**Kick-off: hot-swap fan module for the 1U network switch**

Data-centre customers want to replace a failed fan from the rear aisle while the switch runs. We need a plug-in fan module. Four stand side by side in each switch, and we will build 100,000 modules a year.

**Use.** One hand, no tools, one straight pull, 30 seconds. Releasing it takes 10 N at most. It must lock by itself and refuse to plug in upside down. Air enters at the rear aisle and blows towards the network ports; our colour for that direction is blue. Each module carries off 100 W at 15 K air rise.

**The bay (fixed).**
- Inside, 49.9 mm wide and 42.05 mm high. Depth stops stand low at both side walls, 70.6 mm behind the mouth.
- The right wall has a locking opening at mid-height, its front edge 5.4 mm in.
- A keying hole for a 2.8 x 6.6 mm pin lies at the upper right, 45 mm in.
- The socket takes a 1.6 mm card edge with 2 x 8 contacts at 1.0 mm pitch. It is 11.4 mm wide with a 9.1 mm slot, centred 30.45 mm from the left wall and 11 mm above the floor. Its face is 73.3 mm in, and it may sit 0.2 mm off sideways. Its board, 2.4 mm thick with its top 7.8 mm above the floor, stands 2 mm ahead of it.

**Limits.**
- At most 30 mm out from the mouth, and 3 mm sideways past the bay.
- Under 150 g.
- 12 V, 25 W at most.
- The module closes the switch's EMI shield. No opening in its front is over 6 mm across.
- Mouldings rated V-0.

**Loads.** A 100 N pull while locked, a 50 N sideways push on the grip, and 40 N of plugging force.

**Signals.** The switch reads speed and identity. A green or red state light shows at the rear. Ground must connect first.

The designer's answer:

### What the bay leaves for a fan

Carrying 100 W at 15 K takes 100 / (1.2 x 1005 x 15) = 5.5 l/s. The bay is 42.05 mm high, so 40 mm is the largest common fan frame that fits. I choose a bought 40 x 40 x 28 fan: 12 V, 18 W, 29 CFM (13.7 l/s) in free air and 1,100 Pa blocked. That is 2.5 times the needed flow before the switch's resistance is counted.

A counter-rotating pair would give more pressure, but it is 56 mm long. With its inlet 10 mm behind the face it would end at 66 mm, and the interface board has to start at 45 mm. One fan ends at 38 mm and leaves that room.

The fan stands 1.6 mm from the left wall. This leaves 5.4 mm between its frame and the right wall, enough for a flat latch, and puts the handle beside the air inlet. A central handle would stand in front of the fan.

### A tray without a roof or floor

The front must conduct, because it closes the shield. A moulded box would need a conductive coating, so I use galvanised steel, 0.8 mm thick.

A closed steel box is too tight in height. The fan and two sheets make 40 + 1.6 = 41.6 mm, which leaves 0.45 mm for fan tolerance, bow and sliding together. The tray therefore has a face, two walls and short lips at top and bottom. Its walls are 41.6 mm high and run on their edges. Three pressed skids on each wall bring the width to 49.6 mm, 0.3 mm less than the bay.

The lips lie 0.4 mm inside the walls' edges. That gives the 1 mm fabric-over-foam gaskets a gap of about 0.63 mm; the side gaskets get 0.65 mm. The clear height between the lips is then only 39.2 mm, so the fan cannot sit between them. It stands behind them, against four ears folded from the lips, 10 mm behind the face.

The honeycomb has cells of 4.2 mm across flats at 5 mm pitch. They measure 4.7 mm across their rounded corners. The open area is about 910 mm², against 744 mm² for the fan's annulus, π(18.8² − 10.8²).

### Clamping the fan and keying the module

Two M3 x 35 screws on a diagonal pass through a rear retainer and the fan into tapped collars on two ears. Each collar gives 1.8 mm of thread. The other two fan holes take a locating peg and the light pipe.

The retainer is glass-filled PBT. It closes the gap beside the fan and the one below it, where outlet air would run back to the inlet. It also carries the keying pin at the upper right. The pin's tip is 53.6 mm behind the face, so it meets the keying hole 8.6 mm before the module is home. The card enters its socket only in the last 4.9 mm. An inverted module stops well before that: its plug shelf, normally low, then meets the panel round the hole.

### One strip for lock, release and earthing

A captive thumbscrew needs no tool, but it takes several turns and can be left loose. A pivoted lever locks by itself, but needs a pivot and a separate spring. One leaf of full-hard 301 stainless, 0.5 mm thick, does the whole job in the narrow strip beside the fan.

It is riveted to the right wall 32 mm behind the face. Two folded catches reach through the wall, with a ramp behind and a square face in front. Three tines pass through ports in the face and carry the release paddle. The ports are 3.2 x 3.7 mm each, since one opening for the whole fork would break the 6 mm limit. The tines rest on the ports' outer edges with 0.5 mm of preload, which earths them, and the inner edges stop the stroke.

At rest the catches bite about 1.2 mm into the bay's wall. I estimate 7 N at the paddle to clear them by about 0.6 mm. Stress across the rivet holes is then 7 x 38.6 / (11.8 x 0.5² / 6) ≈ 550 MPa, which suits full-hard strip, with its yield strength of about 965 MPa, but not soft sheet.

A pull on the locked module acts outside the blade's plane. It swings the tines outward, against their ports, so it does not open the latch.

The paddle works through the opening of a D-shaped handle. The thumb presses it towards fingers on the other side of the loop, and the same hand then pulls. Both are PC-ABS; the handle is blue.

### A plug that finds its socket

A loose cable would break the straight-line swap. A card edge fixed rigidly to the tray fails too: the tray can sit 0.15 mm off centre and the socket 0.2 mm, 0.35 mm together, while a 9.0 mm tongue has only 0.05 mm each side in its slot.

The board therefore sits on a guide that slides 0.4 mm each way on a steel deck. Flared prongs reach 5.7 mm ahead of the card and centre on the socket. Ramps under the prongs and on a chin below them take the switch's board between them and set the height.

Plugging force runs from the board into a backstop on the guide, then into the deck's rear edge. The tray's two tails meet the bay's stops; the right one lies behind the handle and takes its push.

The board is to carry fuses, a clamp, an identity memory and a green and a red lamp, which are not drawn. Its ground fingers must be the longest. A 2 mm clear pipe brings the light to the face through the fan's lower left hole.

### Making 100,000 a year

The honeycomb has 69 openings. Cutting them singly would mean 6.9 million cuts a year, so tray, deck and spring come from progressive dies. This asks for webs no thinner than the sheet, corner reliefs, and a bend radius of one thickness in the tray and four in the hard spring.

Handle, paddle, retainer, guide and light pipe are injection moulded, with draft and cored sections where they are thick. The board is routed and bevelled, and the gaskets are cut from continuous profile. Fan, header, plug, screws and rivets are bought.

### Order of assembly

1. Rivet the spring into the tray and push on the paddle. The handle's bar would block the paddle later.
2. Screw on the handle from inside, while the way for the driver is clear.
3. Thread the light pipe through the fan, pass the fan's plug through the retainer, and set the retainer on the fan. Lower this unit in behind the ears, push it forward until the retainer snaps into the walls, and drive the two long screws.
4. Join board, header, guide and deck. Slide them in, stake the deck's tabs and rivet its other side.
5. Plug in the fan and stick on the gaskets.

### Check against the brief

**Bay, stops and key:** met. The tray is 41.6 mm high and 49.6 mm wide over its skids, both tails end at 70.6 mm, and the pin is 2.8 x 6.6 mm at its root. The catches' front faces stand 6 mm in, 0.6 mm behind the front edge of the locking opening.

**Reach:** met. The handle stands out 24 mm of the 30 mm allowed, and the paddle at rest passes the bay's side by about 1.5 mm of the 3 mm.

**Mass:** met by estimate, 115 g against 150 g; the fan is 51 g of it.

**Power:** met in steady running. The fan takes 18 W, which leaves 7 W for the small electronics. The starting peak is to be tested.

**Front openings:** met, 4.7 mm at the largest, where 6 mm is the limit.

**Socket offset:** to be tested. Sideways, 0.35 mm is needed and 0.4 mm is available, which leaves only 0.05 mm for the tolerances of deck, guide and board. These must be added up before release, and the deck's slots, now 3.2 mm long, lengthened to cover them. The ramps set the height to within 2.7 − 2.4 = 0.3 mm.

**Air direction, colour and volume:** met. The fan's inlet faces the honeycomb, the handle is blue, and the processes suit 100,000 a year.

**Cooling:** to be tested in the switch. The top is a weak spot: about 1 mm stays open above the fan, so some air returns. There is also no flap, so a stopped fan lets air flow backwards. Both stay open. The retainer's top edge needs a soft seal against the bay's roof, and the switch's designers must say whether a stopped module may leak or needs a flap.

**Self-locking, release force and 30-second swap:** to be tested; the force is estimated at 7 N.

**100 N pull and 50 N push:** to be tested on the whole path. At 100 N the catches bear on the bay at 100 / (2 x 0.5 x 1.2) = 83 MPa.

**40 N plugging:** to be tested. Pressure on the deck's edge is only 40 / (8 x 0.8) = 6 MPa.

**Ground-first contact:** missed so far. All fingers have one length, 4.7 mm, so the others must still be made shorter than the ground fingers.

**Shielding, signals and lamp brightness:** to be tested, the last two only once the board's memory, lamps and tracks are in the model.

**V-0:** missed for one piece. Handle, paddle, retainer and guide comply, but the light pipe is specified as plain clear PC and needs a rated grade.

design.py (build123d, millimetres) builds the pieces and their assembly, and ends with product, the parts list, where each made piece names the folder of its shop programs. Its other words: bodies: what moves as one, the first standing still; joins: how the copies of a body hold; joints: a tree, each at 0 in the pose drawn; flexible: thin and springy; stops: copies that meet at the end of a range; cables: drawn only; order: each copy with the way it comes from, and how far; show: about six seconds of the product at work; stands: false if it is held, hung or bolted down; mounted: what a wall, door or bench holds; set: formed after fitting; part_of: the larger machine; limbs: a latch, tab or flap that bends as part of its piece; yearly: how many are made in a year; spec: the ratings, loads, sizes and flows of such a product; tools: tool points with their payload. Part 1 of 2:

FILE: design.py
"""Hot-swap fan module for a 1U network switch: 12 V, 18 W, air in at the honeycomb."""
from math import asin, cos, degrees, radians, sin, sqrt, tan

from build123d import *


# Tray. x = 0 is its face, y = 0 its left wall, z = 0 the walls' lower edges. The ends of both tails are the depth stop
# The bay of a 1U chassis of 0.8 sheet is 42.05 high and 49.9 wide. The tray runs in it on its walls' edges and on six skids
T, BEND_R = 0.8, 0.8
OUT_R = BEND_R + T
WIDTH, HEIGHT, LENGTH = 48.6, 41.6, 70.6
MID = HEIGHT / 2
RECESS = 0.4  # both lips lie inside the walls' edges, so that the bay squeezes their gaskets by 38%
LIP_TOP, FACE_H = HEIGHT - RECESS, HEIGHT - 2 * RECESS
WALL_L, TAIL_H, SWEEP_R, CORNER_R = 41.2, 10.6, 25, 2
RELIEF, RELIEF_R, RELIEF_L = 2.2, 0.5, 3.6
PUNCH_R, EMBOSS_R = 0.4, 1
CELL_PITCH, CELL_AF, CELL_ROWS, CELL_COLUMNS, GRILLE_H = 5, 4.2, 9, 8, 35.2
LIP_L, NOTCH_W, NOTCH_X = 8.4, 1.2, -7.2  # the lower lip mirrors the upper
EAR_W, EAR_L, COLLAR_H, EAR_HOLE = 6, 7.6, 1, 2.6  # the fan's four seats
SKID_D, SKID_H, SKID_X, SKID_PITCH, TAIL_SKID = 3.5, 0.5, -13, 30, (-48.5, 3.5)  # domes with a flat top
WINDOW_X, WINDOW_Z, WINDOW_W, WINDOW_H = -39.5, 7.7, 3.6, 8.2
SLOT_XS, SLOT_L, SLOT_H = (-66.3, -55.7), 5.8, 1.3
PILOT_D, PILOT_AT = 2.5, (-34.5, 36)
LEDGE_REAR, LEDGE_FRONT, LEDGE_W, RIGHT_SWEEP_R = -LENGTH, -57.5, 9.4, 10  # the right tail takes the handle's push
UPPER_WINDOW_Z, UPPER_WINDOW_H, WINDOW_BAR = 31.5, 4.2, 2.4

# Fan 40 x 28, a bought unit: four holes of 3.5 on a square of 32. Its own z is its axis, z = 0 the outlet
FAN, FAN_L, FAN_R, FAN_PITCH, FAN_HOLE = 40, 28, 2.5, 32, 3.5
FAN_FRONT, FAN_Y = -10, 22.4
FAN_REAR = FAN_FRONT - FAN_L
FLANGE, DUCT_OUT_R, FLARE, FLARE_L, POST_R = 3.8, 21, 0.9, 3, 3.3
DUCT_R, MOUTH_R, TIP_R, HUB_R, BASE_H, HUB_FOOT, HUB_TOP = 18.8, 0.7, 18.4, 10.8, 9, 9.5, 27
BUSH_D, SHAFT_D = 9.5, 3
BLADES, BLADE_H, BLADE_LEANS, VANES, VANE_H, VANE_LEANS, FOIL_T = 5, 14, (52, 34), 7, 8, (118, 110), 1.1
LEAD_D, LEAD_PITCH, LEAD_R, LEAD_LOOP = 1.3, 1.4, 7.2, 5  # AWG 22, with slack to draw the plug
FAN_SCREW_D, FAN_SCREW_L, FAN_SCREW_HEAD, FAN_SCREW_HOLE = 3, 35, 5.6, 3.4  # M3 with a locking patch, through retainer and fan into two ears

# Mouldings: draft, the radius in pockets
DRAFT, FINE_DRAFT, INNER_R = 1, 0.6, 0.45
STANDING = (Align.CENTER, Align.CENTER, Align.MIN)

# Handle
HANDLE_Y, HANDLE_T, HANDLE_H, HANDLE_L, HANDLE_EDGE = 44.3, 6, 38.5, 24, 0.9
LOOP_L, LOOP_H, LOOP_R = 11.3, 25.2, 1.5
PANEL_X, PANEL_RIM, PANEL_DEPTH = 12.3, 1.3, 0.3
HANDLE_WALL, HANDLE_RIB, HANDLE_RIB_PITCH, FOOT_L = 1.7, 1.1, 12, 11
SCREW_PITCH, SCREW_D, SCREW_L, SCREW_HEAD, SCREW_PILOT, SCREW_HOLE = 31.4, 2.9, 9.5, 5.5, 2.35, 3

# Latch. The bay's wall stands 0.65 off, on the squeezed gasket. The catch bites 1.2 into its slot, and 7 N on the paddle clear it by 0.6
SPRING_T, SPRING_W, SPRING_R, SPRING_FOOT_W, SPRING_FOOT_L = 0.5, 9.5, 2, 16, 7  # full-hard strip
PAD_X, PAD_L, PAD_W, PAD_H, PAD_RIVET_PITCH = -32, 6, 12, 1.2, 6.5
SPRING_REAR = PAD_X - SPRING_FOOT_L / 2
RIVET, RIVET_HOLE = (2, 3.5, 1.2), 2.1
SPRING_Y = WIDTH - T - PAD_H
CATCH_X, CATCH_L, CATCH_LAND, CATCH_OUT, CATCH_SLOT = -6, 7, 1.5, 2.2, 1.6  # a ramp behind, a square face in front
CATCH_PLAY, CATCH_SWING = 0.5, 0.5  # room at both ends of its slots, and more in front, where it swings as the blade bends
CATCH_Z = SPRING_W / 2 + SPRING_R + SPRING_T / 2
# The spring ends in three bare tines, each in a port under 5 across: they press on its outer edge, which earths them, and stop at the inner
TINE_W, TINE_PITCH, TINE_ROOT, TINE_TIP = 3.2, 4.7, -2.4, 7.9
LATCH_TRAVEL, LATCH_PRELOAD, PORT_H = 3.2, 0.5, 3.7
PORT_W = SPRING_T + LATCH_TRAVEL - LATCH_PRELOAD
PORT_Y = SPRING_Y - LATCH_PRELOAD - PORT_W / 2  # the ports end short of the wall's bend
FORK_W = 2 * TINE_PITCH + TINE_W
PADDLE_X, PADDLE_L, PADDLE_H, PADDLE_IN, PADDLE_OUT, PADDLE_BEVEL = 2.6, 8, 19, 2.3, 4.3, 3.2
POCKET_IN, POCKET_OUT, POCKET_W, POCKET_RIB, POCKET_PLAY = 1.1, 2.4, 4.3, 1.4, 0.05
BARB_X, BARB_L, BARB_W, BARB_H, BARB_PLAY = 5.8, 1.8, 1.2, 0.4, 0.15  # two barbs snap into notches of the outer tines
BARB_WINDOW_Z, BARB_WINDOW_W = 6, 2
GRIP_RIBS, GRIP_PITCH, GRIP_L, GRIP_W, GRIP_H = 3, 1.9, 11.5, 1.2, 0.4

# Retainer
RETAINER_T, RETAINER_WEB, RETAINER_RIM, RETAINER_GAP = 4.5, 1.8, 1.4, 0.2
APRON = 0.7  # it closes the way back under the fan
HOOD_Y, HOOD_L, HOOD_T, HOOD_R = 9.8, 6.4, 2.6, 2.2
SEAT_W, SEAT_DEPTH = 6.4, 1  # seats for the fan screws' heads
CHEEK_Y, CHEEK_T, CHEEK_L, CHEEK_STEP = 45.9, 1.4, 1.4, 2
PIN_W, PIN_L, PIN_H, PIN_TOP, PIN_NOSE, PIN_TIP = 2.8, 15.6, 6.6, 39.8, 5.5, 1.6
LUG_OUT, LUG_PLAY, LUG_END_PLAY, LUG_RAMP = 0.8, 0.2, 0.5, 1.2  # the walls spring aside for the lugs, until the deck ties them
FAN_PEG_D, FAN_PEG_L = 3.4, 2.5

# Deck
DECK_TOP, DECK_W, TAB_L = 7.8, 45.5, 5.2
DECK_REAR, DECK_FRONT = SLOT_XS[0] - TAB_L / 2, SLOT_XS[1] + TAB_L / 2
NIB_L, NIB_HEAD_T, NIB_HEAD_H = 2, 0.25, 1.8
RIB_Y, RIB_L, RIB_W, RIB_H = 9.2, 12, 2.5, 1.2  # the rib ends short of the edge
DECK_RIVETS = [(-65.7, 42.4), (-60.5, 42.4)]

# Card edge: 1.6 thick, 2 x 8 fingers at 1.0 pitch, the switch maker's own pinout. Its edges locate it in a socket 11.4 wide with a slot of 9.1
CARD_X, CARD_Y, CARD_W, CARD_L, CARD_T = -78.2, 29.8, 11.4, 33.2, 1.6
TONGUE_W, TONGUE_L, TONGUE_LEAD = 9, 5.2, 0.5
FINGERS, FINGER_PITCH, FINGER_W, FINGER_L, BEVEL, BEVEL_L = 8, 1, 0.7, 4.7, 20, 1.4
CROSS_L, CROSS_LEFT, CROSS_RIGHT = 8.6, 27.4, 11.5
CARD_PEGS, CARD_STUD, CARD_HOLE = [(9.9, -2.7), (21.5, 2)], (1.6, 2.6, 0.9), 1.8  # a stud's sizes are its shank, its head and the head's height

# The fan's header and plug, JST XH with four ways: 12 V, ground, tacho, PWM. They stand in the hub's wake
HEADER_AT, HEADER_PITCH, HEADER_PIN, HEADER_PIN_L, HEADER_HOLE = (28.4, -11), 2.5, 0.64, 3.4, 0.95
HEADER, HEADER_OFF, HEADER_FLOOR, PLUG = (5.75, 12.4, 7), -0.5, 2, (4.1, 10.7, 7.8)
PLUG_GRIP = 0.05
HEADER_YS = [(1.5 - k) * HEADER_PITCH for k in range(4)]

# Connector guide. Its x = 0 is the deck's rear edge, on which it bears when it is plugged in
# The switch's board, 2.4 thick and 2 ahead of its socket, enters between the prongs' undersides and the chin
GUIDE_BASE, GUIDE_WALL, GUIDE_H, GUIDE_L, GUIDE_PLAY = 2.4, 1.9, 4.8, 14.9, 0.2
PRONG_L, PRONG_NOSE, PRONG_TIP_H, PRONG_TIP_W, PRONG_FLARE, PRONG_RAMP = 15, 6.5, 2.2, 1, 1.3, 2.2
CHIN_L, CHIN_W, CHIN_TOP, CHIN_BOTTOM, CHIN_ROOT = 12.4, 8, -2.7, -6, 2.2
CHIN_RAMP_L, CHIN_RAMP, CHIN_HEEL, CHIN_POCKET_L, CHIN_WALL = 3.5, 1.5, 4.2, 6, 1.6
BACKSTOP_X, BACKSTOP_T = CARD_X + CARD_L - DECK_REAR, 1.8  # the board's far end bears on it
GUIDE_PEGS, GUIDE_STUD, GUIDE_HOLE = [(8, -3.2), (8, 3.2)], (2.4, 4, 0.9), 2.6
FLOAT, FLOAT_LIFT = 0.4, 0.2  # the studs are staked to a stop, clear of the deck, and slide in its slots
GUIDE_SLOT = GUIDE_STUD[0] + 2 * FLOAT
CARD_Z = DECK_TOP + GUIDE_BASE

# Light pipe: through the fan's lower left hole, and up to the green and the red lamp under the board
PIPE_D, LENS_HOLE, PIPE_Y, PIPE_Z = 2, 2.2, FAN_Y - FAN_PITCH / 2, 4.4
LAMP_X, LAMP_GAP, PIPE_BEND, LENS_OUT = -49.5, 1.4, 3.5, 0.3
PIPE_KEY_W, PIPE_KEY_H, PIPE_KEY_T, PIPE_PLAY = 4, 5, 1.2, 0.4

# EMI gaskets
GASKET_W, GASKET_T, GASKET_EDGE, GASKET_X = 4, 1, 0.4, -2.7
LONG_GASKET, SHORT_GASKET = 44.5, 38

# Outlines and patterns. Corners stand as (u, v) or (u, v, radius)
WALL_TOP = [(-WALL_L, HEIGHT, CORNER_R), (-RELIEF_L, HEIGHT, PUNCH_R), (-OUT_R, LIP_TOP - RELIEF)]
WALL_FOOT = [(-OUT_R, RECESS + RELIEF), (-RELIEF_L, 0, PUNCH_R), (-LENGTH, 0, CORNER_R)]
LEFT_WALL = [*WALL_FOOT, (-LENGTH, TAIL_H, CORNER_R), (-WALL_L, TAIL_H, SWEEP_R), *WALL_TOP]
LEDGE_X, LEDGE_L, LEDGE_ROOT = (LEDGE_REAR + LEDGE_FRONT) / 2, LEDGE_FRONT - LEDGE_REAR, DECK_TOP - BEND_R
RIGHT_TAIL = [*WALL_FOOT[:2], (LEDGE_REAR, 0, CORNER_R), (LEDGE_REAR, LEDGE_ROOT)]
BAR_X, BAR_TOP = WINDOW_X - WINDOW_W / 2 - WINDOW_BAR, UPPER_WINDOW_Z + UPPER_WINDOW_H / 2 + WINDOW_BAR
RIGHT_SWEEP = [(LEDGE_FRONT, LEDGE_ROOT), (LEDGE_FRONT, LEDGE_ROOT - NOTCH_W, PUNCH_R), (LEDGE_FRONT + NOTCH_W, LEDGE_ROOT - NOTCH_W, PUNCH_R),
               (LEDGE_FRONT + NOTCH_W, TAIL_H, PUNCH_R), (BAR_X, TAIL_H, RIGHT_SWEEP_R), (BAR_X, BAR_TOP, 1.5), (-WALL_L, BAR_TOP, 0.8), *WALL_TOP]
LEDGE = [(LEDGE_REAR, WIDTH - OUT_R), (LEDGE_REAR, WIDTH - LEDGE_W, 1), (LEDGE_FRONT, WIDTH - LEDGE_W, 1), (LEDGE_FRONT, WIDTH - OUT_R)]
EAR_YS, EAR_ROOT = (FAN_Y - FAN_PITCH / 2, FAN_Y + FAN_PITCH / 2), FAN_FRONT + OUT_R
FAN_SCREWS = [(EAR_YS[0], MID + FAN_PITCH / 2), (EAR_YS[1], MID - FAN_PITCH / 2)]
RIGHT_WINDOWS = [(WINDOW_Z, WINDOW_H), (UPPER_WINDOW_Z, UPPER_WINDOW_H)]
SKIDS = [(SKID_X, MID + s * SKID_PITCH / 2) for s in (-1, 1)] + [TAIL_SKID]
PAD_RIVETS = [(PAD_X, MID + s * PAD_RIVET_PITCH / 2) for s in (-1, 1)]
PORTS = [(PORT_Y, MID + k * TINE_PITCH) for k in (-1, 0, 1)]
CATCH_SLOTS, CATCH_SLOT_L = [(CATCH_X + (CATCH_SWING - CATCH_L) / 2, MID + s * CATCH_Z) for s in (-1, 1)], CATCH_L + CATCH_SWING + 2 * CATCH_PLAY
SCREW_ZS = [MID + s * SCREW_PITCH / 2 for s in (-1, 1)]
CATCH = [(CATCH_X - CATCH_L, SPRING_Y + SPRING_R), (CATCH_X - CATCH_LAND, WIDTH + CATCH_OUT, 1),
         (CATCH_X, WIDTH + CATCH_OUT, 0.3), (CATCH_X, SPRING_Y + SPRING_R)]
CHIN_FACE = [(-CHIN_ROOT + 0.1, GUIDE_BASE), (-CHIN_ROOT, CHIN_TOP), (CHIN_RAMP_L - CHIN_L, CHIN_TOP), (-CHIN_L, CHIN_TOP - CHIN_RAMP)]
CROSS_X, LAMP = CARD_L - CROSS_L, (LAMP_X - CARD_X, PIPE_Y - CARD_Y)
HEADER_PADS = [(HEADER_AT[0], HEADER_AT[1] + y) for y in HEADER_YS]
BOARD_SIDE = [(0, TONGUE_W / 2 - TONGUE_LEAD), (TONGUE_LEAD, TONGUE_W / 2), (TONGUE_L, TONGUE_W / 2, 0.5), (TONGUE_L, CARD_W / 2), (CROSS_X, CARD_W / 2, 0.5)]
BOARD = [*[(u, -v, *r) for u, v, *r in BOARD_SIDE], (CROSS_X, -CROSS_LEFT, 1), (CARD_L, -CROSS_LEFT, 1),
         (CARD_L, CROSS_RIGHT, 1), (CROSS_X, CROSS_RIGHT, 1), *BOARD_SIDE[::-1]]


def outline(corners):
    """A face with straight sides and rounded corners."""
    with BuildSketch() as sketch:
        Polygon(*[c[:2] for c in corners], align=None)
        for u, v, r in [c for c in corners if len(c) == 3]:
            fillet(sketch.vertices().sort_by_distance((u, v, 0))[0], r)
    face = sketch.face()
    return face if face.normal_at().Z > 0 else -face


def bend(centre, start, end, length, r=BEND_R, t=T):
    """A quarter turn of sheet about centre, from the direction start to the direction end."""
    with BuildPart() as part:
        with BuildSketch(Plane(centre, x_dir=start, z_dir=Vector(start).cross(Vector(end)))):
            Circle(r + t)
            Circle(r, mode=Mode.SUBTRACT)
            Rectangle(r + t, r + t, align=Align.MIN, mode=Mode.INTERSECT)
        extrude(amount=length / 2, both=True)
    return part.part


def emboss(plane, l, w, r, h):
    """The pit of an emboss with a flat top of l x w; plane is the face that it is pressed into."""
    with BuildPart() as part:
        with BuildSketch(plane):
            if l == 2 * r:
                Circle(r + h)
            else:
                RectangleRounded(l + 2 * h, w + 2 * h, r + h)
        extrude(amount=h, taper=45)
    return part.part


def stud(plane, sizes, grip, staked):
    """A moulded stud through grip: with its heat-staked head, or as moulded, with the same volume."""
    d, head_d, head_h = sizes
    with BuildPart() as part:
        with BuildSketch(Plane.XZ):
            if staked:
                with BuildLine():
                    Polyline((0, grip + head_h), (0, 0), (d / 2, 0), (d / 2, grip), (head_d / 2, grip))
                    TangentArc((0, grip + head_h), (head_d / 2, grip), tangent=(1, 0))
                make_face()
            else:
                Rectangle(d / 2, grip + head_h * (head_d**2 / 2 + head_h**2 * 2 / 3) / d**2, align=Align.MIN)
        revolve(axis=Axis.Z)
    return plane.location * part.part


def lip_outline():
    """A lip in plan, up to the roots of its two ears."""
    (a, b), (c, d) = [(y - EAR_W / 2, y + EAR_W / 2) for y in EAR_YS]
    notch = lambda y0, y1: [(NOTCH_X, y0, RELIEF_R), (NOTCH_X, y1, RELIEF_R)]
    return [[(-OUT_R, RELIEF), *notch(RELIEF, a), (EAR_ROOT, a)],
            [(EAR_ROOT, b), *notch(b, b + NOTCH_W), (-LIP_L, b + NOTCH_W, RELIEF_R), (-LIP_L, c - NOTCH_W, RELIEF_R), *notch(c - NOTCH_W, c), (EAR_ROOT, c)],
            [(EAR_ROOT, d), *notch(d, d + NOTCH_W), (-LIP_L, d + NOTCH_W, RELIEF_R), (-LIP_L, WIDTH - RELIEF, 1.5), (-OUT_R, WIDTH - RELIEF)]]


def ear_outline(y):
    a, b = y - EAR_W / 2, y + EAR_W / 2
    return [(a, LIP_TOP - OUT_R), (a, LIP_TOP - EAR_L, CORNER_R), (b, LIP_TOP - EAR_L, CORNER_R), (b, LIP_TOP - OUT_R)]


def cells():
    """The honeycomb as (row, column, corners); the cells at its edge are cut to the field."""
    field_w = (CELL_COLUMNS - 0.5) * CELL_PITCH
    dy, dz, last = CELL_AF / 2, CELL_AF / sqrt(3), CELL_ROWS // 2
    for row in range(-last, last + 1):
        for column in range(CELL_COLUMNS):
            if abs(row) == last and column == CELL_COLUMNS - 1 or (row, column) == (-last, 0):
                continue  # room for the handle's feet and the lens
            y = FAN_Y - field_w / 2 + (column + (row + 1) % 2 / 2) * CELL_PITCH
            z = row * CELL_PITCH * sqrt(3) / 2
            corners = [(y + dy, z - dz / 2), (y + dy, z + dz / 2), (y, z + dz), (y - dy, z + dz / 2), (y - dy, z - dz / 2), (y, z - dz)]
            yield row, column, [(u, MID + max(-GRILLE_H / 2, min(GRILLE_H / 2, v)), PUNCH_R) for u, v in corners
                                if abs(u - FAN_Y) < field_w / 2 + 0.1 and (u != y or abs(v) < GRILLE_H / 2)]

def make_tray():
    left, right, ears = Plane.XZ, Plane.XZ.offset(-WIDTH), Plane.YZ.offset(FAN_FRONT)
    with BuildPart() as lip:
        add(bend((-OUT_R, WIDTH / 2, LIP_TOP - OUT_R), (1, 0, 0), (0, 0, 1), WIDTH - 2 * RELIEF))
        with BuildSketch(Plane.XY.offset(LIP_TOP)):
            add(outline(sum(lip_outline(), [])))
        extrude(amount=-T)
        for y in EAR_YS:
            add(bend((EAR_ROOT, y, LIP_TOP - OUT_R), (0, 0, 1), (-1, 0, 0), EAR_W))
            with BuildSketch(ears):
                add(outline(ear_outline(y)))
            extrude(amount=T)
    with BuildPart() as tray:
        # Face, with its corner reliefs, lens hole, screw holes and the latch's ports
        with BuildSketch(Plane.YZ):
            with Locations((WIDTH / 2, MID)):
                Rectangle(WIDTH - 2 * OUT_R, FACE_H - 2 * OUT_R)
                with GridLocations(WIDTH, FACE_H, 2, 2):
                    RectangleRounded(2 * RELIEF, 2 * RELIEF, RELIEF_R, mode=Mode.SUBTRACT)
            with Locations((PIPE_Y, PIPE_Z)):
                Circle(LENS_HOLE / 2, mode=Mode.SUBTRACT)
            with Locations([(HANDLE_Y, z) for z in SCREW_ZS]):
                Circle(SCREW_HOLE / 2, mode=Mode.SUBTRACT)
            with Locations(PORTS):
                RectangleRounded(PORT_W, PORT_H, PUNCH_R, mode=Mode.SUBTRACT)
        extrude(amount=-T)
        for y, way in ((OUT_R, -1), (WIDTH - OUT_R, 1)):
            add(bend((-OUT_R, y, MID), (1, 0, 0), (0, way, 0), FACE_H - 2 * RELIEF))

        # Left wall: the retainer's window, the deck's slots
        with BuildSketch(left):
            add(outline(LEFT_WALL))
            with Locations((WINDOW_X, WINDOW_Z)):
                RectangleRounded(WINDOW_W, WINDOW_H, PUNCH_R, mode=Mode.SUBTRACT)
            with Locations([(x, DECK_TOP - T / 2) for x in SLOT_XS]):
                RectangleRounded(SLOT_L, SLOT_H, PUNCH_R, mode=Mode.SUBTRACT)
        extrude(amount=-T)

        # Right wall: windows, slots for the catch, the latch's sunk pad, the deck's ledge
        with BuildSketch(right):
            add(outline(RIGHT_TAIL + RIGHT_SWEEP))
            for z, h in RIGHT_WINDOWS:
                with Locations((WINDOW_X, z)):
                    RectangleRounded(WINDOW_W, h, PUNCH_R, mode=Mode.SUBTRACT)
            with Locations(CATCH_SLOTS):
                RectangleRounded(CATCH_SLOT_L, CATCH_SLOT, PUNCH_R, mode=Mode.SUBTRACT)
            with Locations(PILOT_AT):
                Circle(PILOT_D / 2, mode=Mode.SUBTRACT)
        extrude(amount=T)
        pit = emboss(Plane((PAD_X, WIDTH, MID), x_dir=(1, 0, 0), z_dir=(0, -1, 0)), PAD_L, PAD_W, EMBOSS_R, PAD_H)
        add(Pos(0, -T, 0) * pit)
        add(pit, mode=Mode.SUBTRACT)
        with BuildSketch(right):
            with Locations(PAD_RIVETS):
                Circle(RIVET_HOLE / 2)
        extrude(amount=PAD_H + T, mode=Mode.SUBTRACT)
        add(bend((LEDGE_X, WIDTH - OUT_R, LEDGE_ROOT), (0, 1, 0), (0, 0, 1), LEDGE_L))
        with BuildSketch(Plane.XY.offset(DECK_TOP)):
            add(outline(LEDGE))
            with Locations(DECK_RIVETS):
                Circle(RIVET_HOLE / 2, mode=Mode.SUBTRACT)
        extrude(amount=T)

        # Three skids on each wall
        for y, way in ((T, -1), (WIDTH - T, 1)):
            for x, z in SKIDS:
                pit = emboss(Plane((x, y, z), z_dir=(0, way, 0)), SKID_D, SKID_D, SKID_D / 2, SKID_H)
                add(Pos(0, way * T, 0) * pit)
                add(pit, mode=Mode.SUBTRACT)

        # Lips: two of their ears have tapped collars for the fan's screws, one a hole for the light pipe
        add(lip.part)
        mirror(lip.part, about=Plane.XY.offset(MID))
        for d, mode in ((FAN_SCREW_D + T, Mode.ADD), (FAN_SCREW_D, Mode.SUBTRACT)):
            with BuildSketch(ears):
                with Locations(FAN_SCREWS):
                    Circle(d / 2)
            extrude(amount=T + COLLAR_H, mode=mode)
        with BuildSketch(ears):
            with Locations((PIPE_Y, PIPE_Z)):
                Circle(EAR_HOLE / 2)
        extrude(amount=T, mode=Mode.SUBTRACT)

        # Honeycomb
        extrude([Plane.YZ * outline(corners) for _, _, corners in cells()], amount=-T, mode=Mode.SUBTRACT)
    return tray.part


def deck_outline(staked):
    """The deck in plan; before staking, each tab ends in a nib."""
    nib = NIB_HEAD_T * NIB_HEAD_H / T
    tip = lambda x: [] if staked else [(x - NIB_L / 2, 0), (x - NIB_L / 2, -nib), (x + NIB_L / 2, -nib), (x + NIB_L / 2, 0)]
    a, b = SLOT_XS
    return [(DECK_REAR, DECK_W, 1), (DECK_REAR, 0, PUNCH_R), *tip(a), (a + TAB_L / 2, 0, 0.3), (a + TAB_L / 2, T, 0.3),
            (b - TAB_L / 2, T, 0.3), (b - TAB_L / 2, 0, 0.3), *tip(b), (DECK_FRONT, 0, PUNCH_R), (DECK_FRONT, DECK_W, 1)]


def make_deck(staked=True):
    with BuildPart() as deck:
        with BuildSketch():
            add(outline(deck_outline(staked)))
            with Locations(DECK_RIVETS):
                Circle(RIVET_HOLE / 2, mode=Mode.SUBTRACT)
            with Locations([(DECK_REAR + x, CARD_Y + y) for x, y in GUIDE_PEGS]):
                SlotOverall(GUIDE_SLOT, GUIDE_HOLE, rotation=90, mode=Mode.SUBTRACT)
        extrude(amount=T)
        pit = emboss(Plane(((DECK_REAR + DECK_FRONT) / 2, RIB_Y, 0)), RIB_L, RIB_W, EMBOSS_R, RIB_H)
        add(Pos(0, 0, T) * pit)
        add(pit, mode=Mode.SUBTRACT)
        if staked:
            with Locations([(x, -NIB_HEAD_T / 2, T / 2) for x in SLOT_XS]):
                Box(NIB_L, NIB_HEAD_T, NIB_HEAD_H)
    return deck.part


def spring_outline():
    """Half of the latch spring's blade, from its rear end to its tip, in two runs either side of the catch."""
    edge, fork, foot = SPRING_W / 2, FORK_W / 2, SPRING_REAR + SPRING_FOOT_L
    a, b, notch = BARB_X - BARB_L - BARB_PLAY, BARB_X + BARB_PLAY, fork - BARB_W - BARB_PLAY
    return [[(SPRING_REAR, SPRING_FOOT_W / 2, 1), (foot, SPRING_FOOT_W / 2, 2), (foot + SPRING_FOOT_L, edge, 2), (CATCH_X - CATCH_L, edge)],
            [(CATCH_X, edge), (TINE_ROOT - 1, fork, 1), (a, fork, 0.3), (a, notch, 0.3), (b, notch, 0.3), (b, fork, 0.3), (TINE_TIP, fork, 0.5)]]


def make_latch_spring():
    """y = 0 is the blade's outer face."""
    half = sum(spring_outline(), [])
    with BuildPart() as spring:
        with BuildSketch(Plane.XZ):
            add(outline(half + [(u, -v, *r) for u, v, *r in reversed(half)]))
            with Locations([(x, z - MID) for x, z in PAD_RIVETS]):
                Circle(RIVET_HOLE / 2, mode=Mode.SUBTRACT)
            with Locations([(TINE_TIP, s * TINE_PITCH / 2) for s in (-1, 1)]):
                SlotOverall(2 * (TINE_TIP - TINE_ROOT), TINE_PITCH - TINE_W, mode=Mode.SUBTRACT)
        extrude(amount=SPRING_T)
        for s in (-1, 1):
            add(bend((CATCH_X - CATCH_L / 2, SPRING_R, s * SPRING_W / 2), (0, -1, 0), (0, 0, s), CATCH_L, SPRING_R, SPRING_T))
            with BuildSketch(Plane((0, -SPRING_Y, s * CATCH_Z))):
                add(outline(CATCH))
            extrude(amount=SPRING_T / 2, both=True)
    return spring.part


def barb_windows():
    """The room in front of the paddle's barbs, open to its inner face."""
    with BuildPart() as windows:
        with BuildSketch(Plane.XZ):
            with Locations([(BARB_X, s * BARB_WINDOW_Z) for s in (-1, 1)]):
                Rectangle(TINE_TIP - BARB_X, BARB_WINDOW_W, align=(Align.MIN, Align.CENTER))
        extrude(amount=PADDLE_IN)
    return windows.part


def make_paddle():
    """It has the spring's origin, and is pushed over the tines; the thumb presses the ribbed face."""
    middle, fork = PADDLE_X + PADDLE_L / 2, FORK_W / 2 + 2 * POCKET_PLAY
    with BuildPart() as paddle:
        with BuildSketch(Plane.XZ.offset(PADDLE_IN)):
            with Locations((middle, 0)):
                RectangleRounded(PADDLE_L, PADDLE_H, 1.2)
        extrude(amount=-PADDLE_IN - PADDLE_OUT, taper=DRAFT)
        fillet(paddle.edges().group_by(Axis.Y)[-1], 0.6)
        with BuildSketch(Plane.YZ):
            with Locations([(PADDLE_OUT, s * PADDLE_H / 2) for s in (-1, 1)]):
                RegularPolygon(PADDLE_BEVEL, 4)
        extrude(amount=LOOP_L, mode=Mode.SUBTRACT)
        with BuildSketch(Plane.XZ.offset(-PADDLE_OUT)):
            with Locations((middle, 0)), GridLocations(GRIP_PITCH, 0, GRIP_RIBS, 1):
                SlotOverall(GRIP_L, GRIP_W, rotation=90)
        extrude(amount=-GRIP_H, taper=20)
        # Pocket: ribs grip the middle tine, and the outer two have room to ride over the barbs
        with BuildSketch(Plane.YZ.offset(PADDLE_X)):
            with Locations((-POCKET_IN, 0)):
                Rectangle(POCKET_IN + POCKET_PLAY, 2 * fork, align=(Align.MIN, Align.CENTER))
                with GridLocations(0, POCKET_W + POCKET_RIB, 1, 2):
                    RectangleRounded(POCKET_IN + POCKET_OUT, POCKET_W, INNER_R, align=(Align.MIN, Align.CENTER))
                Rectangle(POCKET_IN - SPRING_T - POCKET_PLAY, POCKET_RIB, align=(Align.MIN, Align.CENTER), mode=Mode.SUBTRACT)
        extrude(amount=TINE_TIP - PADDLE_X, taper=FINE_DRAFT, mode=Mode.SUBTRACT)
        for s in (-1, 1):
            with BuildSketch(Plane.XY.offset(s * fork)):
                Polygon((BARB_X - BARB_L, POCKET_PLAY), (BARB_X - 0.3, -BARB_H), (BARB_X, -BARB_H), (BARB_X, POCKET_PLAY), align=None)
            extrude(amount=-s * BARB_W)
        add(barb_windows(), mode=Mode.SUBTRACT)
    return paddle.part


def make_handle():
    """The feet stand on x = 0; y = 0 is the parting, one edge radius inside the outer face."""
    with BuildSketch() as d_shape:
        with Locations((HANDLE_L, 0)):
            SlotOverall(3 * HANDLE_L, HANDLE_H, align=(Align.MAX, Align.CENTER))
    with BuildSketch() as opening:
        RectangleRounded(2 * LOOP_L, LOOP_H, LOOP_R)
    near = HANDLE_T - HANDLE_EDGE
    with BuildPart() as handle:
        for depth in (near, -HANDLE_EDGE):
            extrude(Plane.XZ * d_shape.face(), amount=depth, taper=DRAFT)
            extrude(Plane.XZ * opening.face(), amount=depth, taper=-DRAFT, mode=Mode.SUBTRACT)
        fillet(handle.edges().group_by(Axis.Y)[0] + handle.edges().group_by(Axis.Y)[-1], HANDLE_EDGE - 0.1)
        split(bisect_by=Plane.YZ)
        with BuildSketch(Plane.XZ.offset(near)):  # sunk panel
            offset(d_shape.sketch, -PANEL_RIM)
            split(bisect_by=Plane.YZ.offset(PANEL_X))
        extrude(amount=-PANEL_DEPTH, mode=Mode.SUBTRACT)
        with BuildSketch(Plane.XZ.offset(-HANDLE_EDGE)) as core:  # cored out between ribs
            offset(d_shape.sketch, -HANDLE_WALL)
            offset(opening.sketch, HANDLE_WALL, mode=Mode.SUBTRACT)
            split(bisect_by=Plane.YZ.offset(FOOT_L))
            with GridLocations(0, HANDLE_RIB_PITCH, 1, 2):
                Rectangle(2 * HANDLE_L, HANDLE_RIB, mode=Mode.SUBTRACT)
            fillet(core.vertices().filter_by(lambda v: abs(abs(v.Y) - HANDLE_RIB_PITCH / 2) < HANDLE_RIB or v.X < FOOT_L + 0.1), 0.6)
        extrude(amount=HANDLE_T - HANDLE_WALL - PANEL_DEPTH, taper=DRAFT, mode=Mode.SUBTRACT)
        fillet(handle.faces(Select.LAST).group_by(Axis.Y)[0].edges(), INNER_R)
        with BuildSketch(Plane.YZ):
            with Locations([(HANDLE_EDGE - HANDLE_T / 2, z - MID) for z in SCREW_ZS]):
                Circle(SCREW_PILOT / 2)
        extrude(amount=SCREW_L, taper=FINE_DRAFT, mode=Mode.SUBTRACT)
    return handle.part


def foils(count, z, height, leans, tip):
    """A ring of cambered blades about z, from the hub to the radius tip; leans: their angles at root and tip."""
    with BuildPart() as blade:
        for r, lean in zip((HUB_R - 4, tip + 1), leans):
            half = height / sin(radians(lean)) / 2
            with BuildSketch(Plane((r, 0, z), (0, cos(radians(lean)), sin(radians(lean))), (1, 0, 0))):
                with BuildLine():
                    ThreePointArc((-half, 0), (0, half / 10 + FOIL_T), (half, 0))
                    ThreePointArc((half, 0), (0, half / 10), (-half, 0))
                make_face()
        loft()
        Cylinder(tip, FAN_L, align=STANDING, mode=Mode.INTERSECT)
    return PolarLocations(0, count) * blade.part


def make_fan_frame():
    """Duct, flanges, vanes and the motor's base; coils, driver and bearings stay undrawn."""
    holes = GridLocations(FAN_PITCH, FAN_PITCH, 2, 2).local_locations
    with BuildPart() as pockets:  # the room between the flanges, round the duct and the corner posts
        with BuildSketch(Plane.XZ):
            r, far = DUCT_OUT_R, FAN * 0.75
            Polygon((far, FLANGE - 0.3), (r + FLARE, FLANGE), (r, FLANGE + FLARE_L), (r, FAN_L - FLANGE - 1),
                    (r + FLARE, FAN_L - FLANGE), (far, FAN_L - FLANGE + 0.3), align=None)
        revolve(axis=Axis.Z)
        with Locations(holes):
            Cylinder(POST_R, 2 * FAN_L, mode=Mode.SUBTRACT)
    with BuildPart() as frame:
        with BuildSketch():
            RectangleRounded(FAN, FAN, FAN_R)
        extrude(amount=FAN_L)
        add(pockets.part, mode=Mode.SUBTRACT)
        Cylinder(DUCT_R, FAN_L, align=STANDING, mode=Mode.SUBTRACT)
        fillet(frame.edges(Select.LAST).group_by(Axis.Z)[-1], MOUTH_R)
        with Locations(holes):
            Cylinder(FAN_HOLE / 2, FAN_L, align=STANDING, mode=Mode.SUBTRACT)
        Cylinder(HUB_R, BASE_H, align=STANDING)
        add(foils(VANES, BASE_H / 2, VANE_H, VANE_LEANS, DUCT_R + 0.5))
        Cylinder(SHAFT_D / 2 + 0.02, BASE_H, align=STANDING, mode=Mode.SUBTRACT)
    return frame.part


def make_impeller():
    with BuildPart() as impeller:
        with Locations((0, 0, HUB_FOOT)):
            Cylinder(HUB_R, HUB_TOP - HUB_FOOT, align=STANDING)
        fillet(impeller.edges().group_by(Axis.Z)[-1], 1.5)
        add(foils(BLADES, HUB_FOOT + BLADE_H / 2 + 1, BLADE_H, BLADE_LEANS, TIP_R))
        Cylinder(BUSH_D / 2, FAN_L, align=STANDING, mode=Mode.SUBTRACT)
    return impeller.part


def turned(*profile):
    with BuildPart() as part:
        with BuildSketch(Plane.XZ):
            Polygon(*profile, align=None)
        revolve(axis=Axis.Z)
    return part.part


def make_motor_rotor():
    """Shaft and brass bush; cup and magnet stay undrawn."""
    shaft, bush = SHAFT_D / 2, BUSH_D / 2
    return turned((0, 0.5), (shaft, 0.5), (shaft, HUB_FOOT), (bush, HUB_FOOT), (bush, HUB_TOP), (0, HUB_TOP))

def make_retainer():
    """The origin is the middle of the fan's outlet face."""
    left, right, top, foot = T + RETAINER_GAP - FAN_Y, WIDTH - T - RETAINER_GAP - FAN_Y, FAN / 2, -FAN / 2 - APRON
    parting, cheek = Plane.YZ.offset(-RETAINER_WEB), CHEEK_Y - FAN_Y
    pipe, screws = (PIPE_Y - FAN_Y, PIPE_Z - MID), [(y - FAN_Y, z - MID) for y, z in FAN_SCREWS]
    step = cheek + CHEEK_T / 2 + 0.1
    plate = outline([(left, foot, 0.5), (right, foot, 0.5), (right, top - CHEEK_STEP), (step, top - CHEEK_STEP), (step, top), (left, top, 0.5)])
    with BuildSketch() as mouth:
        Circle(DUCT_R)
        split(bisect_by=Plane.XZ.offset(HOOD_T - top))
    with BuildPart() as retainer:
        for depth in (RETAINER_WEB, RETAINER_WEB - RETAINER_T):
            extrude(parting * plate, amount=depth, taper=FINE_DRAFT)
            extrude(parting * mouth.face(), amount=depth, taper=-DRAFT, mode=Mode.SUBTRACT)
        with BuildSketch(parting) as pockets:
            with Locations((left + RETAINER_RIM, foot + RETAINER_RIM)):
                Rectangle(right - left - 2 * RETAINER_RIM, top - foot - RETAINER_RIM - HOOD_T, align=Align.MIN)
            Circle(DUCT_R + RETAINER_RIM, mode=Mode.SUBTRACT)
            with Locations(pipe, *screws):
                Rectangle(SEAT_W + 2 * HOOD_T, SEAT_W + 2 * RETAINER_RIM, mode=Mode.SUBTRACT)
            fillet(pockets.vertices(), 0.6)
        extrude(amount=RETAINER_WEB - RETAINER_T, taper=-DRAFT, mode=Mode.SUBTRACT)
        fillet(retainer.faces(Select.LAST).group_by(Axis.X)[-1].edges(), INNER_R)
        # Rounded hood that leads into the bay
        with BuildSketch(Plane.XZ.offset(-right)):
            add(outline([(-RETAINER_WEB, top), (-HOOD_L, top - 0.05, HOOD_R), (-HOOD_L, top - HOOD_T + 0.15), (-RETAINER_WEB, top - HOOD_T)]))
        extrude(amount=right + FAN_Y - HOOD_Y)
        # The screws' seats, open to the edge, and their holes
        with BuildSketch(Plane.YZ.offset(-RETAINER_T)):
            with Locations([(y, top * z / abs(z)) for y, z in screws]):
                SlotCenterToCenter(FAN - FAN_PITCH, SEAT_W, rotation=90)
        extrude(amount=SEAT_DEPTH, taper=DRAFT, mode=Mode.SUBTRACT)
        with BuildSketch(Plane.YZ):
            with Locations(screws):
                Circle(FAN_SCREW_HOLE / 2)
        extrude(amount=-RETAINER_T, mode=Mode.SUBTRACT)
        # Guide pin, at one corner only: it keys the module
        for back, w, h, drop in ((RETAINER_WEB, PIN_W, PIN_H, 0), (PIN_L - PIN_NOSE, PIN_W - 0.2, PIN_H - 0.2, 0.1), (PIN_L, PIN_W - 0.5, PIN_TIP, 0.3)):
            with BuildSketch(Plane.YZ.offset(-back)):
                with Locations((right - PIN_W / 2 - 0.1, PIN_TOP - MID - drop - h / 2)):
                    Rectangle(w, h)
        loft(ruled=True)
        with BuildSketch(Plane.YZ):
            with Locations((cheek, 0)):
                Rectangle(CHEEK_T, FAN - 0.1)
        extrude(amount=CHEEK_L, taper=DRAFT)
        # Lugs for the walls' windows: ramped in front and below, square behind and on top
        rear = WINDOW_X - WINDOW_W / 2 + LUG_END_PLAY - FAN_REAR
        for y, way, z, h in [(left, -1, WINDOW_Z, WINDOW_H)] + [(right, 1, *window) for window in RIGHT_WINDOWS]:
            for out, front, ramp in ((-0.1, 0, 0), (RETAINER_GAP + LUG_OUT, -RETAINER_WEB, LUG_RAMP)):
                with BuildSketch(Plane.XZ.offset(-y - way * out)):
                    with Locations((rear, z + h / 2 - LUG_PLAY - MID)):
                        Rectangle(front - rear, h - 2 * LUG_PLAY - ramp, align=(Align.MIN, Align.MAX))
            loft()
        # A peg in the fan's third hole; the light pipe takes the fourth
        with BuildSketch(Plane.YZ):
            with Locations((FAN_PITCH / 2, FAN_PITCH / 2)):
                Circle(FAN_PEG_D / 2)
        extrude(amount=FAN_PEG_L, taper=3)
        # A fork that straddles the light pipe, and a pocket that traps its key against the fan
        for w, depth in ((PIPE_D, RETAINER_T), (PIPE_KEY_W, PIPE_KEY_T + PIPE_PLAY / 2)):
            with BuildSketch(Plane.YZ):
                with Locations((pipe[0], pipe[1] + (w + PIPE_PLAY) / 2)):
                    RectangleRounded(w + PIPE_PLAY, FAN / 4, INNER_R, align=(Align.CENTER, Align.MAX))
            extrude(amount=-depth, taper=FINE_DRAFT, mode=Mode.SUBTRACT)
    return retainer.part


def make_guide(staked=True):
    """z = 0 lies on the deck. The prongs centre the socket and lift a low card, the chin draws a high one down."""
    inner, parting = CARD_W / 2 + GUIDE_PLAY, Plane.XY.offset(GUIDE_BASE)
    nose, end, half = PRONG_NOSE - PRONG_L, BACKSTOP_X + BACKSTOP_T, CHIN_W / 2
    with BuildPart() as wall:
        plan = outline([(GUIDE_L, inner), (GUIDE_L, inner + GUIDE_WALL), (nose, inner + GUIDE_WALL), (-PRONG_L, inner + PRONG_FLARE + PRONG_TIP_W),
                        (-PRONG_L, inner + PRONG_FLARE), (nose - 1.5, inner, 8)])
        extrude(parting * plan, amount=-GUIDE_BASE)
        extrude(parting * plan, amount=GUIDE_H - GUIDE_BASE, taper=FINE_DRAFT)
        with BuildSketch(Plane.XZ):
            add(outline([(GUIDE_L + 1, 0), (GUIDE_L + 1, GUIDE_H), (nose - 2, GUIDE_H, 10), (-PRONG_L - 0.5, PRONG_RAMP + PRONG_TIP_H),
                         (-PRONG_L - 0.5, PRONG_RAMP), (nose, 0, 10)]))
        extrude(amount=-2 * inner, mode=Mode.INTERSECT)
    with BuildPart() as chin:
        with BuildSketch(Plane.XZ):
            add(outline([*CHIN_FACE, (-CHIN_L + 0.1, CHIN_BOTTOM + 0.5), (CHIN_HEEL - CHIN_L, CHIN_BOTTOM), (-0.2, CHIN_BOTTOM, 1), (0, -T), (0, 0),
                         (end, 0), (end, GUIDE_BASE)]))
        extrude(amount=inner, both=True)
        with BuildSketch(Plane.YZ):
            Polygon((inner, GUIDE_BASE), (-inner, GUIDE_BASE), (-inner, 0), (-half, 0), (0.1 - half, CHIN_BOTTOM), (half - 0.1, CHIN_BOTTOM), (half, 0), (inner, 0), align=None)
        extrude(amount=end, both=True, mode=Mode.INTERSECT)
        with BuildSketch(Plane.XY.offset(CHIN_BOTTOM)):  # cored from below
            with Locations((-CHIN_WALL - CHIN_POCKET_L / 2, 0)):
                RectangleRounded(CHIN_POCKET_L, CHIN_W - 2 * CHIN_WALL, 1)
        extrude(amount=CHIN_WALL, taper=2, mode=Mode.SUBTRACT)
    with BuildPart() as guide:
        add(wall.part)
        mirror(about=Plane.XZ)
        add(chin.part)
        with Locations((BACKSTOP_X + BACKSTOP_T / 2, 0, GUIDE_BASE)):
            Box(BACKSTOP_T, 2 * inner, CARD_T, align=STANDING)
        for x, y in CARD_PEGS:
            add(stud(Plane((CARD_X + x - DECK_REAR, y, GUIDE_BASE)), CARD_STUD, CARD_T, staked))
        for x, y in GUIDE_PEGS:
            add(stud(Plane((x, y, 0), z_dir=(0, 0, -1)), GUIDE_STUD, T + FLOAT_LIFT, staked))
    return guide.part


def make_board():
    """The origin is the middle of the card edge."""
    with BuildPart() as board:
        with BuildSketch():
            add(outline(BOARD))
            with Locations(CARD_PEGS):
                Circle(CARD_HOLE / 2, mode=Mode.SUBTRACT)
            with Locations(HEADER_PADS):
                Circle(HEADER_HOLE / 2, mode=Mode.SUBTRACT)
        extrude(amount=CARD_T)
        with BuildSketch(Plane.XZ):
            bevel = BEVEL_L * tan(radians(BEVEL))
            for z, way in ((0, 1), (CARD_T, -1)):
                add(outline([(0, z), (BEVEL_L, z), (0, z + way * bevel)]))
        extrude(amount=TONGUE_W / 2, both=True, mode=Mode.SUBTRACT)
    return board.part


def make_header():
    """The origin lies on the board, in the middle of the row of pins."""
    with BuildPart() as header:
        with Locations((HEADER_OFF, 0)):
            Box(*HEADER, align=STANDING)
        with Locations((HEADER_OFF, 0, HEADER_FLOOR)):
            Box(PLUG[0] - PLUG_GRIP, PLUG[1] - PLUG_GRIP, PLUG[2], align=STANDING, mode=Mode.SUBTRACT)
        with Locations([(0, y, -HEADER_PIN_L) for y in HEADER_YS]):
            Box(HEADER_PIN, HEADER_PIN, HEADER_PIN_L + HEADER[2], align=STANDING)
    return header.part


def make_plug():
    """It has the header's origin; its contacts stay undrawn."""
    with BuildPart() as plug:
        with Locations((HEADER_OFF, 0, HEADER_FLOOR)):
            Box(*PLUG, align=STANDING)
        with Locations((HEADER_OFF, 0, HEADER_FLOOR + PLUG[2] - 1)):
            Box(*HEADER[:2], 1, align=STANDING)
        with Locations([(0, y, 0) for y in HEADER_YS]):
            Box(HEADER_PIN, HEADER_PIN, HEADER[2], align=STANDING, mode=Mode.SUBTRACT)
    return plug.part


def make_light_pipe():
    """The origin lies in the tray's face; a flat key keeps the bent end under the lamp."""
    with BuildPart() as pipe:
        with BuildLine(Plane.XZ):
            FilletPolyline((LENS_OUT, 0), (LAMP_X, 0), (LAMP_X, CARD_Z - LAMP_GAP - PIPE_Z), radius=PIPE_BEND)
        with BuildSketch(Plane.YZ.offset(LENS_OUT)):
            Circle(PIPE_D / 2)
        sweep()
        chamfer(pipe.edges().group_by(Axis.X)[-1], 0.2)
        with BuildSketch(Plane.YZ.offset(FAN_REAR)):
            with Locations((0, PIPE_KEY_W / 2)):
                RectangleRounded(PIPE_KEY_W, PIPE_KEY_H, INNER_R, align=(Align.CENTER, Align.MAX))
        extrude(amount=-PIPE_KEY_T)
    return pipe.part


def make_gasket(length):
    """A low D of foam in conductive fabric, along z; its tape is the face y = 0."""
    with BuildPart() as gasket:
        with BuildSketch():
            with BuildLine():
                Polyline((-GASKET_W / 2, GASKET_EDGE), (-GASKET_W / 2, 0), (GASKET_W / 2, 0), (GASKET_W / 2, GASKET_EDGE))
                ThreePointArc((GASKET_W / 2, GASKET_EDGE), (0, GASKET_T), (-GASKET_W / 2, GASKET_EDGE))
            make_face()
        extrude(amount=length / 2, both=True)
    return gasket.part


def make_screw(d, length, head_d, point):
    """A pan-head screw; point is the length of its tip."""
    r, head, tip = d / 2, head_d / 2, max(d / 2 - point, 0.3)
    return turned((0, -length), (tip, -length), (r, point - length), (r, 0), (head, 0), (head, 1.2), (1.7, 2.4), (0, 2.4))


def make_rivet(grip):
    with BuildPart() as rivet:
        for z, way in ((-grip, 1), (0, -1)):
            add(stud(Plane((0, 0, z), z_dir=(0, 0, way)), RIVET, grip, True))
    return rivet.part


def at(x, y, z):
    """A point of the tray in the product: the tray lies on its lower gasket."""
    return (x, y, z + GASKET_T - RECESS)


HEADER_X, HEADER_Y, CARD_TOP = CARD_X + HEADER_AT[0], CARD_Y + HEADER_AT[1], CARD_Z + CARD_T

if __name__ == "__main__":
    fan, header = Location(at(FAN_REAR, FAN_Y, MID), (0, 90, 0)), Location(at(HEADER_X, HEADER_Y, CARD_TOP))
    long_gasket, short_gasket = make_gasket(LONG_GASKET), make_gasket(SHORT_GASKET)
    handle_screw, fan_screw = make_screw(SCREW_D, SCREW_L, SCREW_HEAD, 2.3), make_screw(FAN_SCREW_D, FAN_SCREW_L, FAN_SCREW_HEAD, 0.35)
    latch_rivet, deck_rivet = make_rivet(T + SPRING_T), make_rivet(2 * T)
    assembly = Compound(children=[
        Location(at(0, 0, 0)) * make_tray(),  # Tray-1
        Location(at(0, SPRING_Y, MID)) * make_latch_spring(),  # Latch spring-1
        *[Location(at(x, SPRING_Y + T, z), (-90, 0, 0)) * latch_rivet for x, z in PAD_RIVETS],  # Latch rivet
        Location(at(0, SPRING_Y, MID)) * make_paddle(),  # Paddle-1
        Location(at(0, HANDLE_Y + HANDLE_T / 2 - HANDLE_EDGE, MID)) * make_handle(),  # Handle-1
        *[Location(at(-T, HANDLE_Y, z), (0, -90, 0)) * handle_screw for z in SCREW_ZS],  # Handle screw
        fan * make_fan_frame(),  # Fan frame-1
        fan * make_motor_rotor(),  # Fan motor rotor-1
        fan * make_impeller(),  # Impeller-1
        Location(at(FAN_REAR, FAN_Y, MID)) * make_retainer(),  # Retainer-1
        *[Location(at(FAN_REAR - RETAINER_T + SEAT_DEPTH, y, z), (0, -90, 0)) * fan_screw for y, z in FAN_SCREWS],  # Fan screw
        Location(at(0, PIPE_Y, PIPE_Z)) * make_light_pipe(),  # Light pipe-1
        Location(at(0, 0, DECK_TOP - T)) * make_deck(),  # Deck-1
        *[Location(at(x, y, DECK_TOP + T)) * deck_rivet for x, y in DECK_RIVETS],  # Deck rivet
        Location(at(DECK_REAR, CARD_Y, DECK_TOP)) * make_guide(),  # Connector guide-1
        Location(at(CARD_X, CARD_Y, CARD_Z)) * make_board(),  # Interface board-1
        header * make_header(),  # Fan header-1
        header * make_plug(),  # Fan plug-1
        Location(at(GASKET_X, WIDTH / 2, LIP_TOP), (90, 0, 0)) * long_gasket,  # Long EMI gasket-1
        Location(at(GASKET_X, WIDTH / 2, RECESS), (-90, 0, 0)) * long_gasket,  # Long EMI gasket-2
        Location(at(GASKET_X, 0, MID), (180, 0, 0)) * short_gasket,  # Short EMI gasket-1
        Location(at(GASKET_X, WIDTH, MID)) * short_gasket,  # Short EMI gasket-2
    ])

VOLTS, WATTS = 12, 18
AXIAL_FAN = f"axial fan {FAN} x {FAN} x {FAN_L}, {VOLTS} V {WATTS} W 25000 rpm 29 CFM 1100 Pa, ball bearings, with PWM and tacho leads"
BLUE, BLACK, FABRIC = "#2f3c68 plastic", "#303034 plastic", "#cdbca8 fabric"
LATCH_ROOT = PAD_X + PAD_L / 2
LATCH_ANGLE = round(degrees(asin(LATCH_TRAVEL / -LATCH_ROOT)), 1)

product = {
    "name": "Hot-swap fan module",
    "yearly": 100000,
    "part_of": "1U network switch",
    "stands": False,
    "mounted": ["Tray-1"],
    "pieces": {
        "Tray": {"folder": "tray", "material": "galvanised steel DX51D", "finish": "zinc steel"},
        "Deck": {"folder": "deck", "material": "galvanised steel DX51D", "finish": "zinc steel", "set": True},
        "Latch spring": {"folder": "latch_spring", "material": "stainless spring steel 301", "finish": "stainless steel", "flexible": True},
        "Paddle": {"folder": "paddle", "material": "PC-ABS V0", "finish": BLACK},
        "Handle": {"folder": "handle", "material": "PC-ABS V0", "finish": BLUE},
        "Retainer": {"folder": "retainer", "material": "PBT-GF30 V0", "finish": BLACK},
        "Light pipe": {"folder": "light_pipe", "material": "PC", "finish": "clear"},
        "Connector guide": {"folder": "guide", "material": "PC-ABS V0", "finish": BLUE, "set": True},
        "Interface board": {"folder": "board", "material": "FR4", "finish": "green"},
        "Long EMI gasket": {"folder": "long_gasket", "material": "foam", "finish": FABRIC},  # foam in a skin of nickel-copper fabric
        "Short EMI gasket": {"folder": "short_gasket", "material": "foam", "finish": FABRIC},  # likewise
        "Fan frame": {"bought": AXIAL_FAN, "material": "PBT-GF30 V0", "finish": BLACK, "grams": 33},
        "Impeller": {"bought": AXIAL_FAN, "material": "PBT-GF30 V0", "finish": BLACK, "grams": 5},
        "Fan motor rotor": {"bought": AXIAL_FAN, "material": "steel, magnet and brass", "finish": "brass", "grams": 13},
        "Fan header": {"bought": "JST B4B-XH-A header, 4 ways 3 A", "material": "PA6 V0", "finish": "white plastic", "grams": 0.5},
        "Fan plug": {"bought": "JST XHP-4 plug, 4 ways 3 A, crimped on the fan's leads", "material": "PA6 V0", "finish": "white plastic", "grams": 0.5},
        "Fan screw": {"bought": "ISO7045 M3x35"},
        "Handle screw": {"bought": "TAPPING 2.9x9.5"},
        "Latch rivet": {"bought": "RIVET 2x1.3"},
        "Deck rivet": {"bought": "RIVET 2x1.6"},
    },
    "bodies": {"module": ["Tray-1"], "rotor": ["Fan motor rotor-1", "Impeller-1"],
               "card": ["Connector guide-1", "Interface board-1", "Fan header-1", "Fan plug-1"]},
    "joins": [
        ["Paddle-1", "Latch spring-1", "snap"],
        ["Retainer-1", "Tray-1", "snap"],
        ["Deck-1", "Tray-1", "stake"],
        ["Connector guide-1", "Interface board-1", "stake"],
        ["Fan header-1", "Interface board-1", "solder"],
        ["Fan plug-1", "Fan header-1", "press"],
        *[[f"{size} EMI gasket-{k}", "Tray-1", "glue"] for size in ("Long", "Short") for k in (1, 2)],  # conductive adhesive tape
    ],
    "joints": [{"name": "fan", "type": "hinge", "on": "module", "moves": "rotor", "at": at(FAN_REAR, FAN_Y, MID), "axis": [1, 0, 0]},
               {"name": "float", "type": "slide", "on": "module", "moves": "card", "at": at(DECK_REAR + GUIDE_PEGS[0][0], CARD_Y, DECK_TOP),
                "axis": [0, 1, 0], "range": [-FLOAT, FLOAT]}],
    "limbs": [{"name": "latch", "of": "Latch spring-1", "box": [[LATCH_ROOT, -1, -PADDLE_H / 2], [LOOP_L, PAD_H + T + CATCH_OUT + 1, PADDLE_H / 2]],
               "at": at(LATCH_ROOT, SPRING_Y - SPRING_T / 2, MID), "axis": [0, 0, -1], "range": [0, LATCH_ANGLE], "with": ["Paddle-1"]}],
    "stops": [{"joint": "latch", "at": LATCH_ANGLE, "between": ["latch", "Tray-1"]}],
    "cables": [{"d": LEAD_D, "finish": f"{colour} plastic", "through": [
        ["module", at(FAN_REAR, FAN_Y + y * LEAD_PITCH / HEADER_PITCH, MID + LEAD_R), [-1, 0, 0]],
        ["card", at(HEADER_X + LEAD_LOOP / 2, HEADER_Y + y, MID + LEAD_R + LEAD_LOOP / 2), [-1, 0, 0]],
        ["card", at(HEADER_X - LEAD_LOOP / 2, HEADER_Y + y, MID + LEAD_R - 1), [0, 0, -1]],
        ["card", at(HEADER_X, HEADER_Y + y, CARD_TOP + HEADER_FLOOR + PLUG[2]), [0, 0, -1]]]}
        for colour, y in zip(("red", "black", "yellow", "blue"), HEADER_YS)],
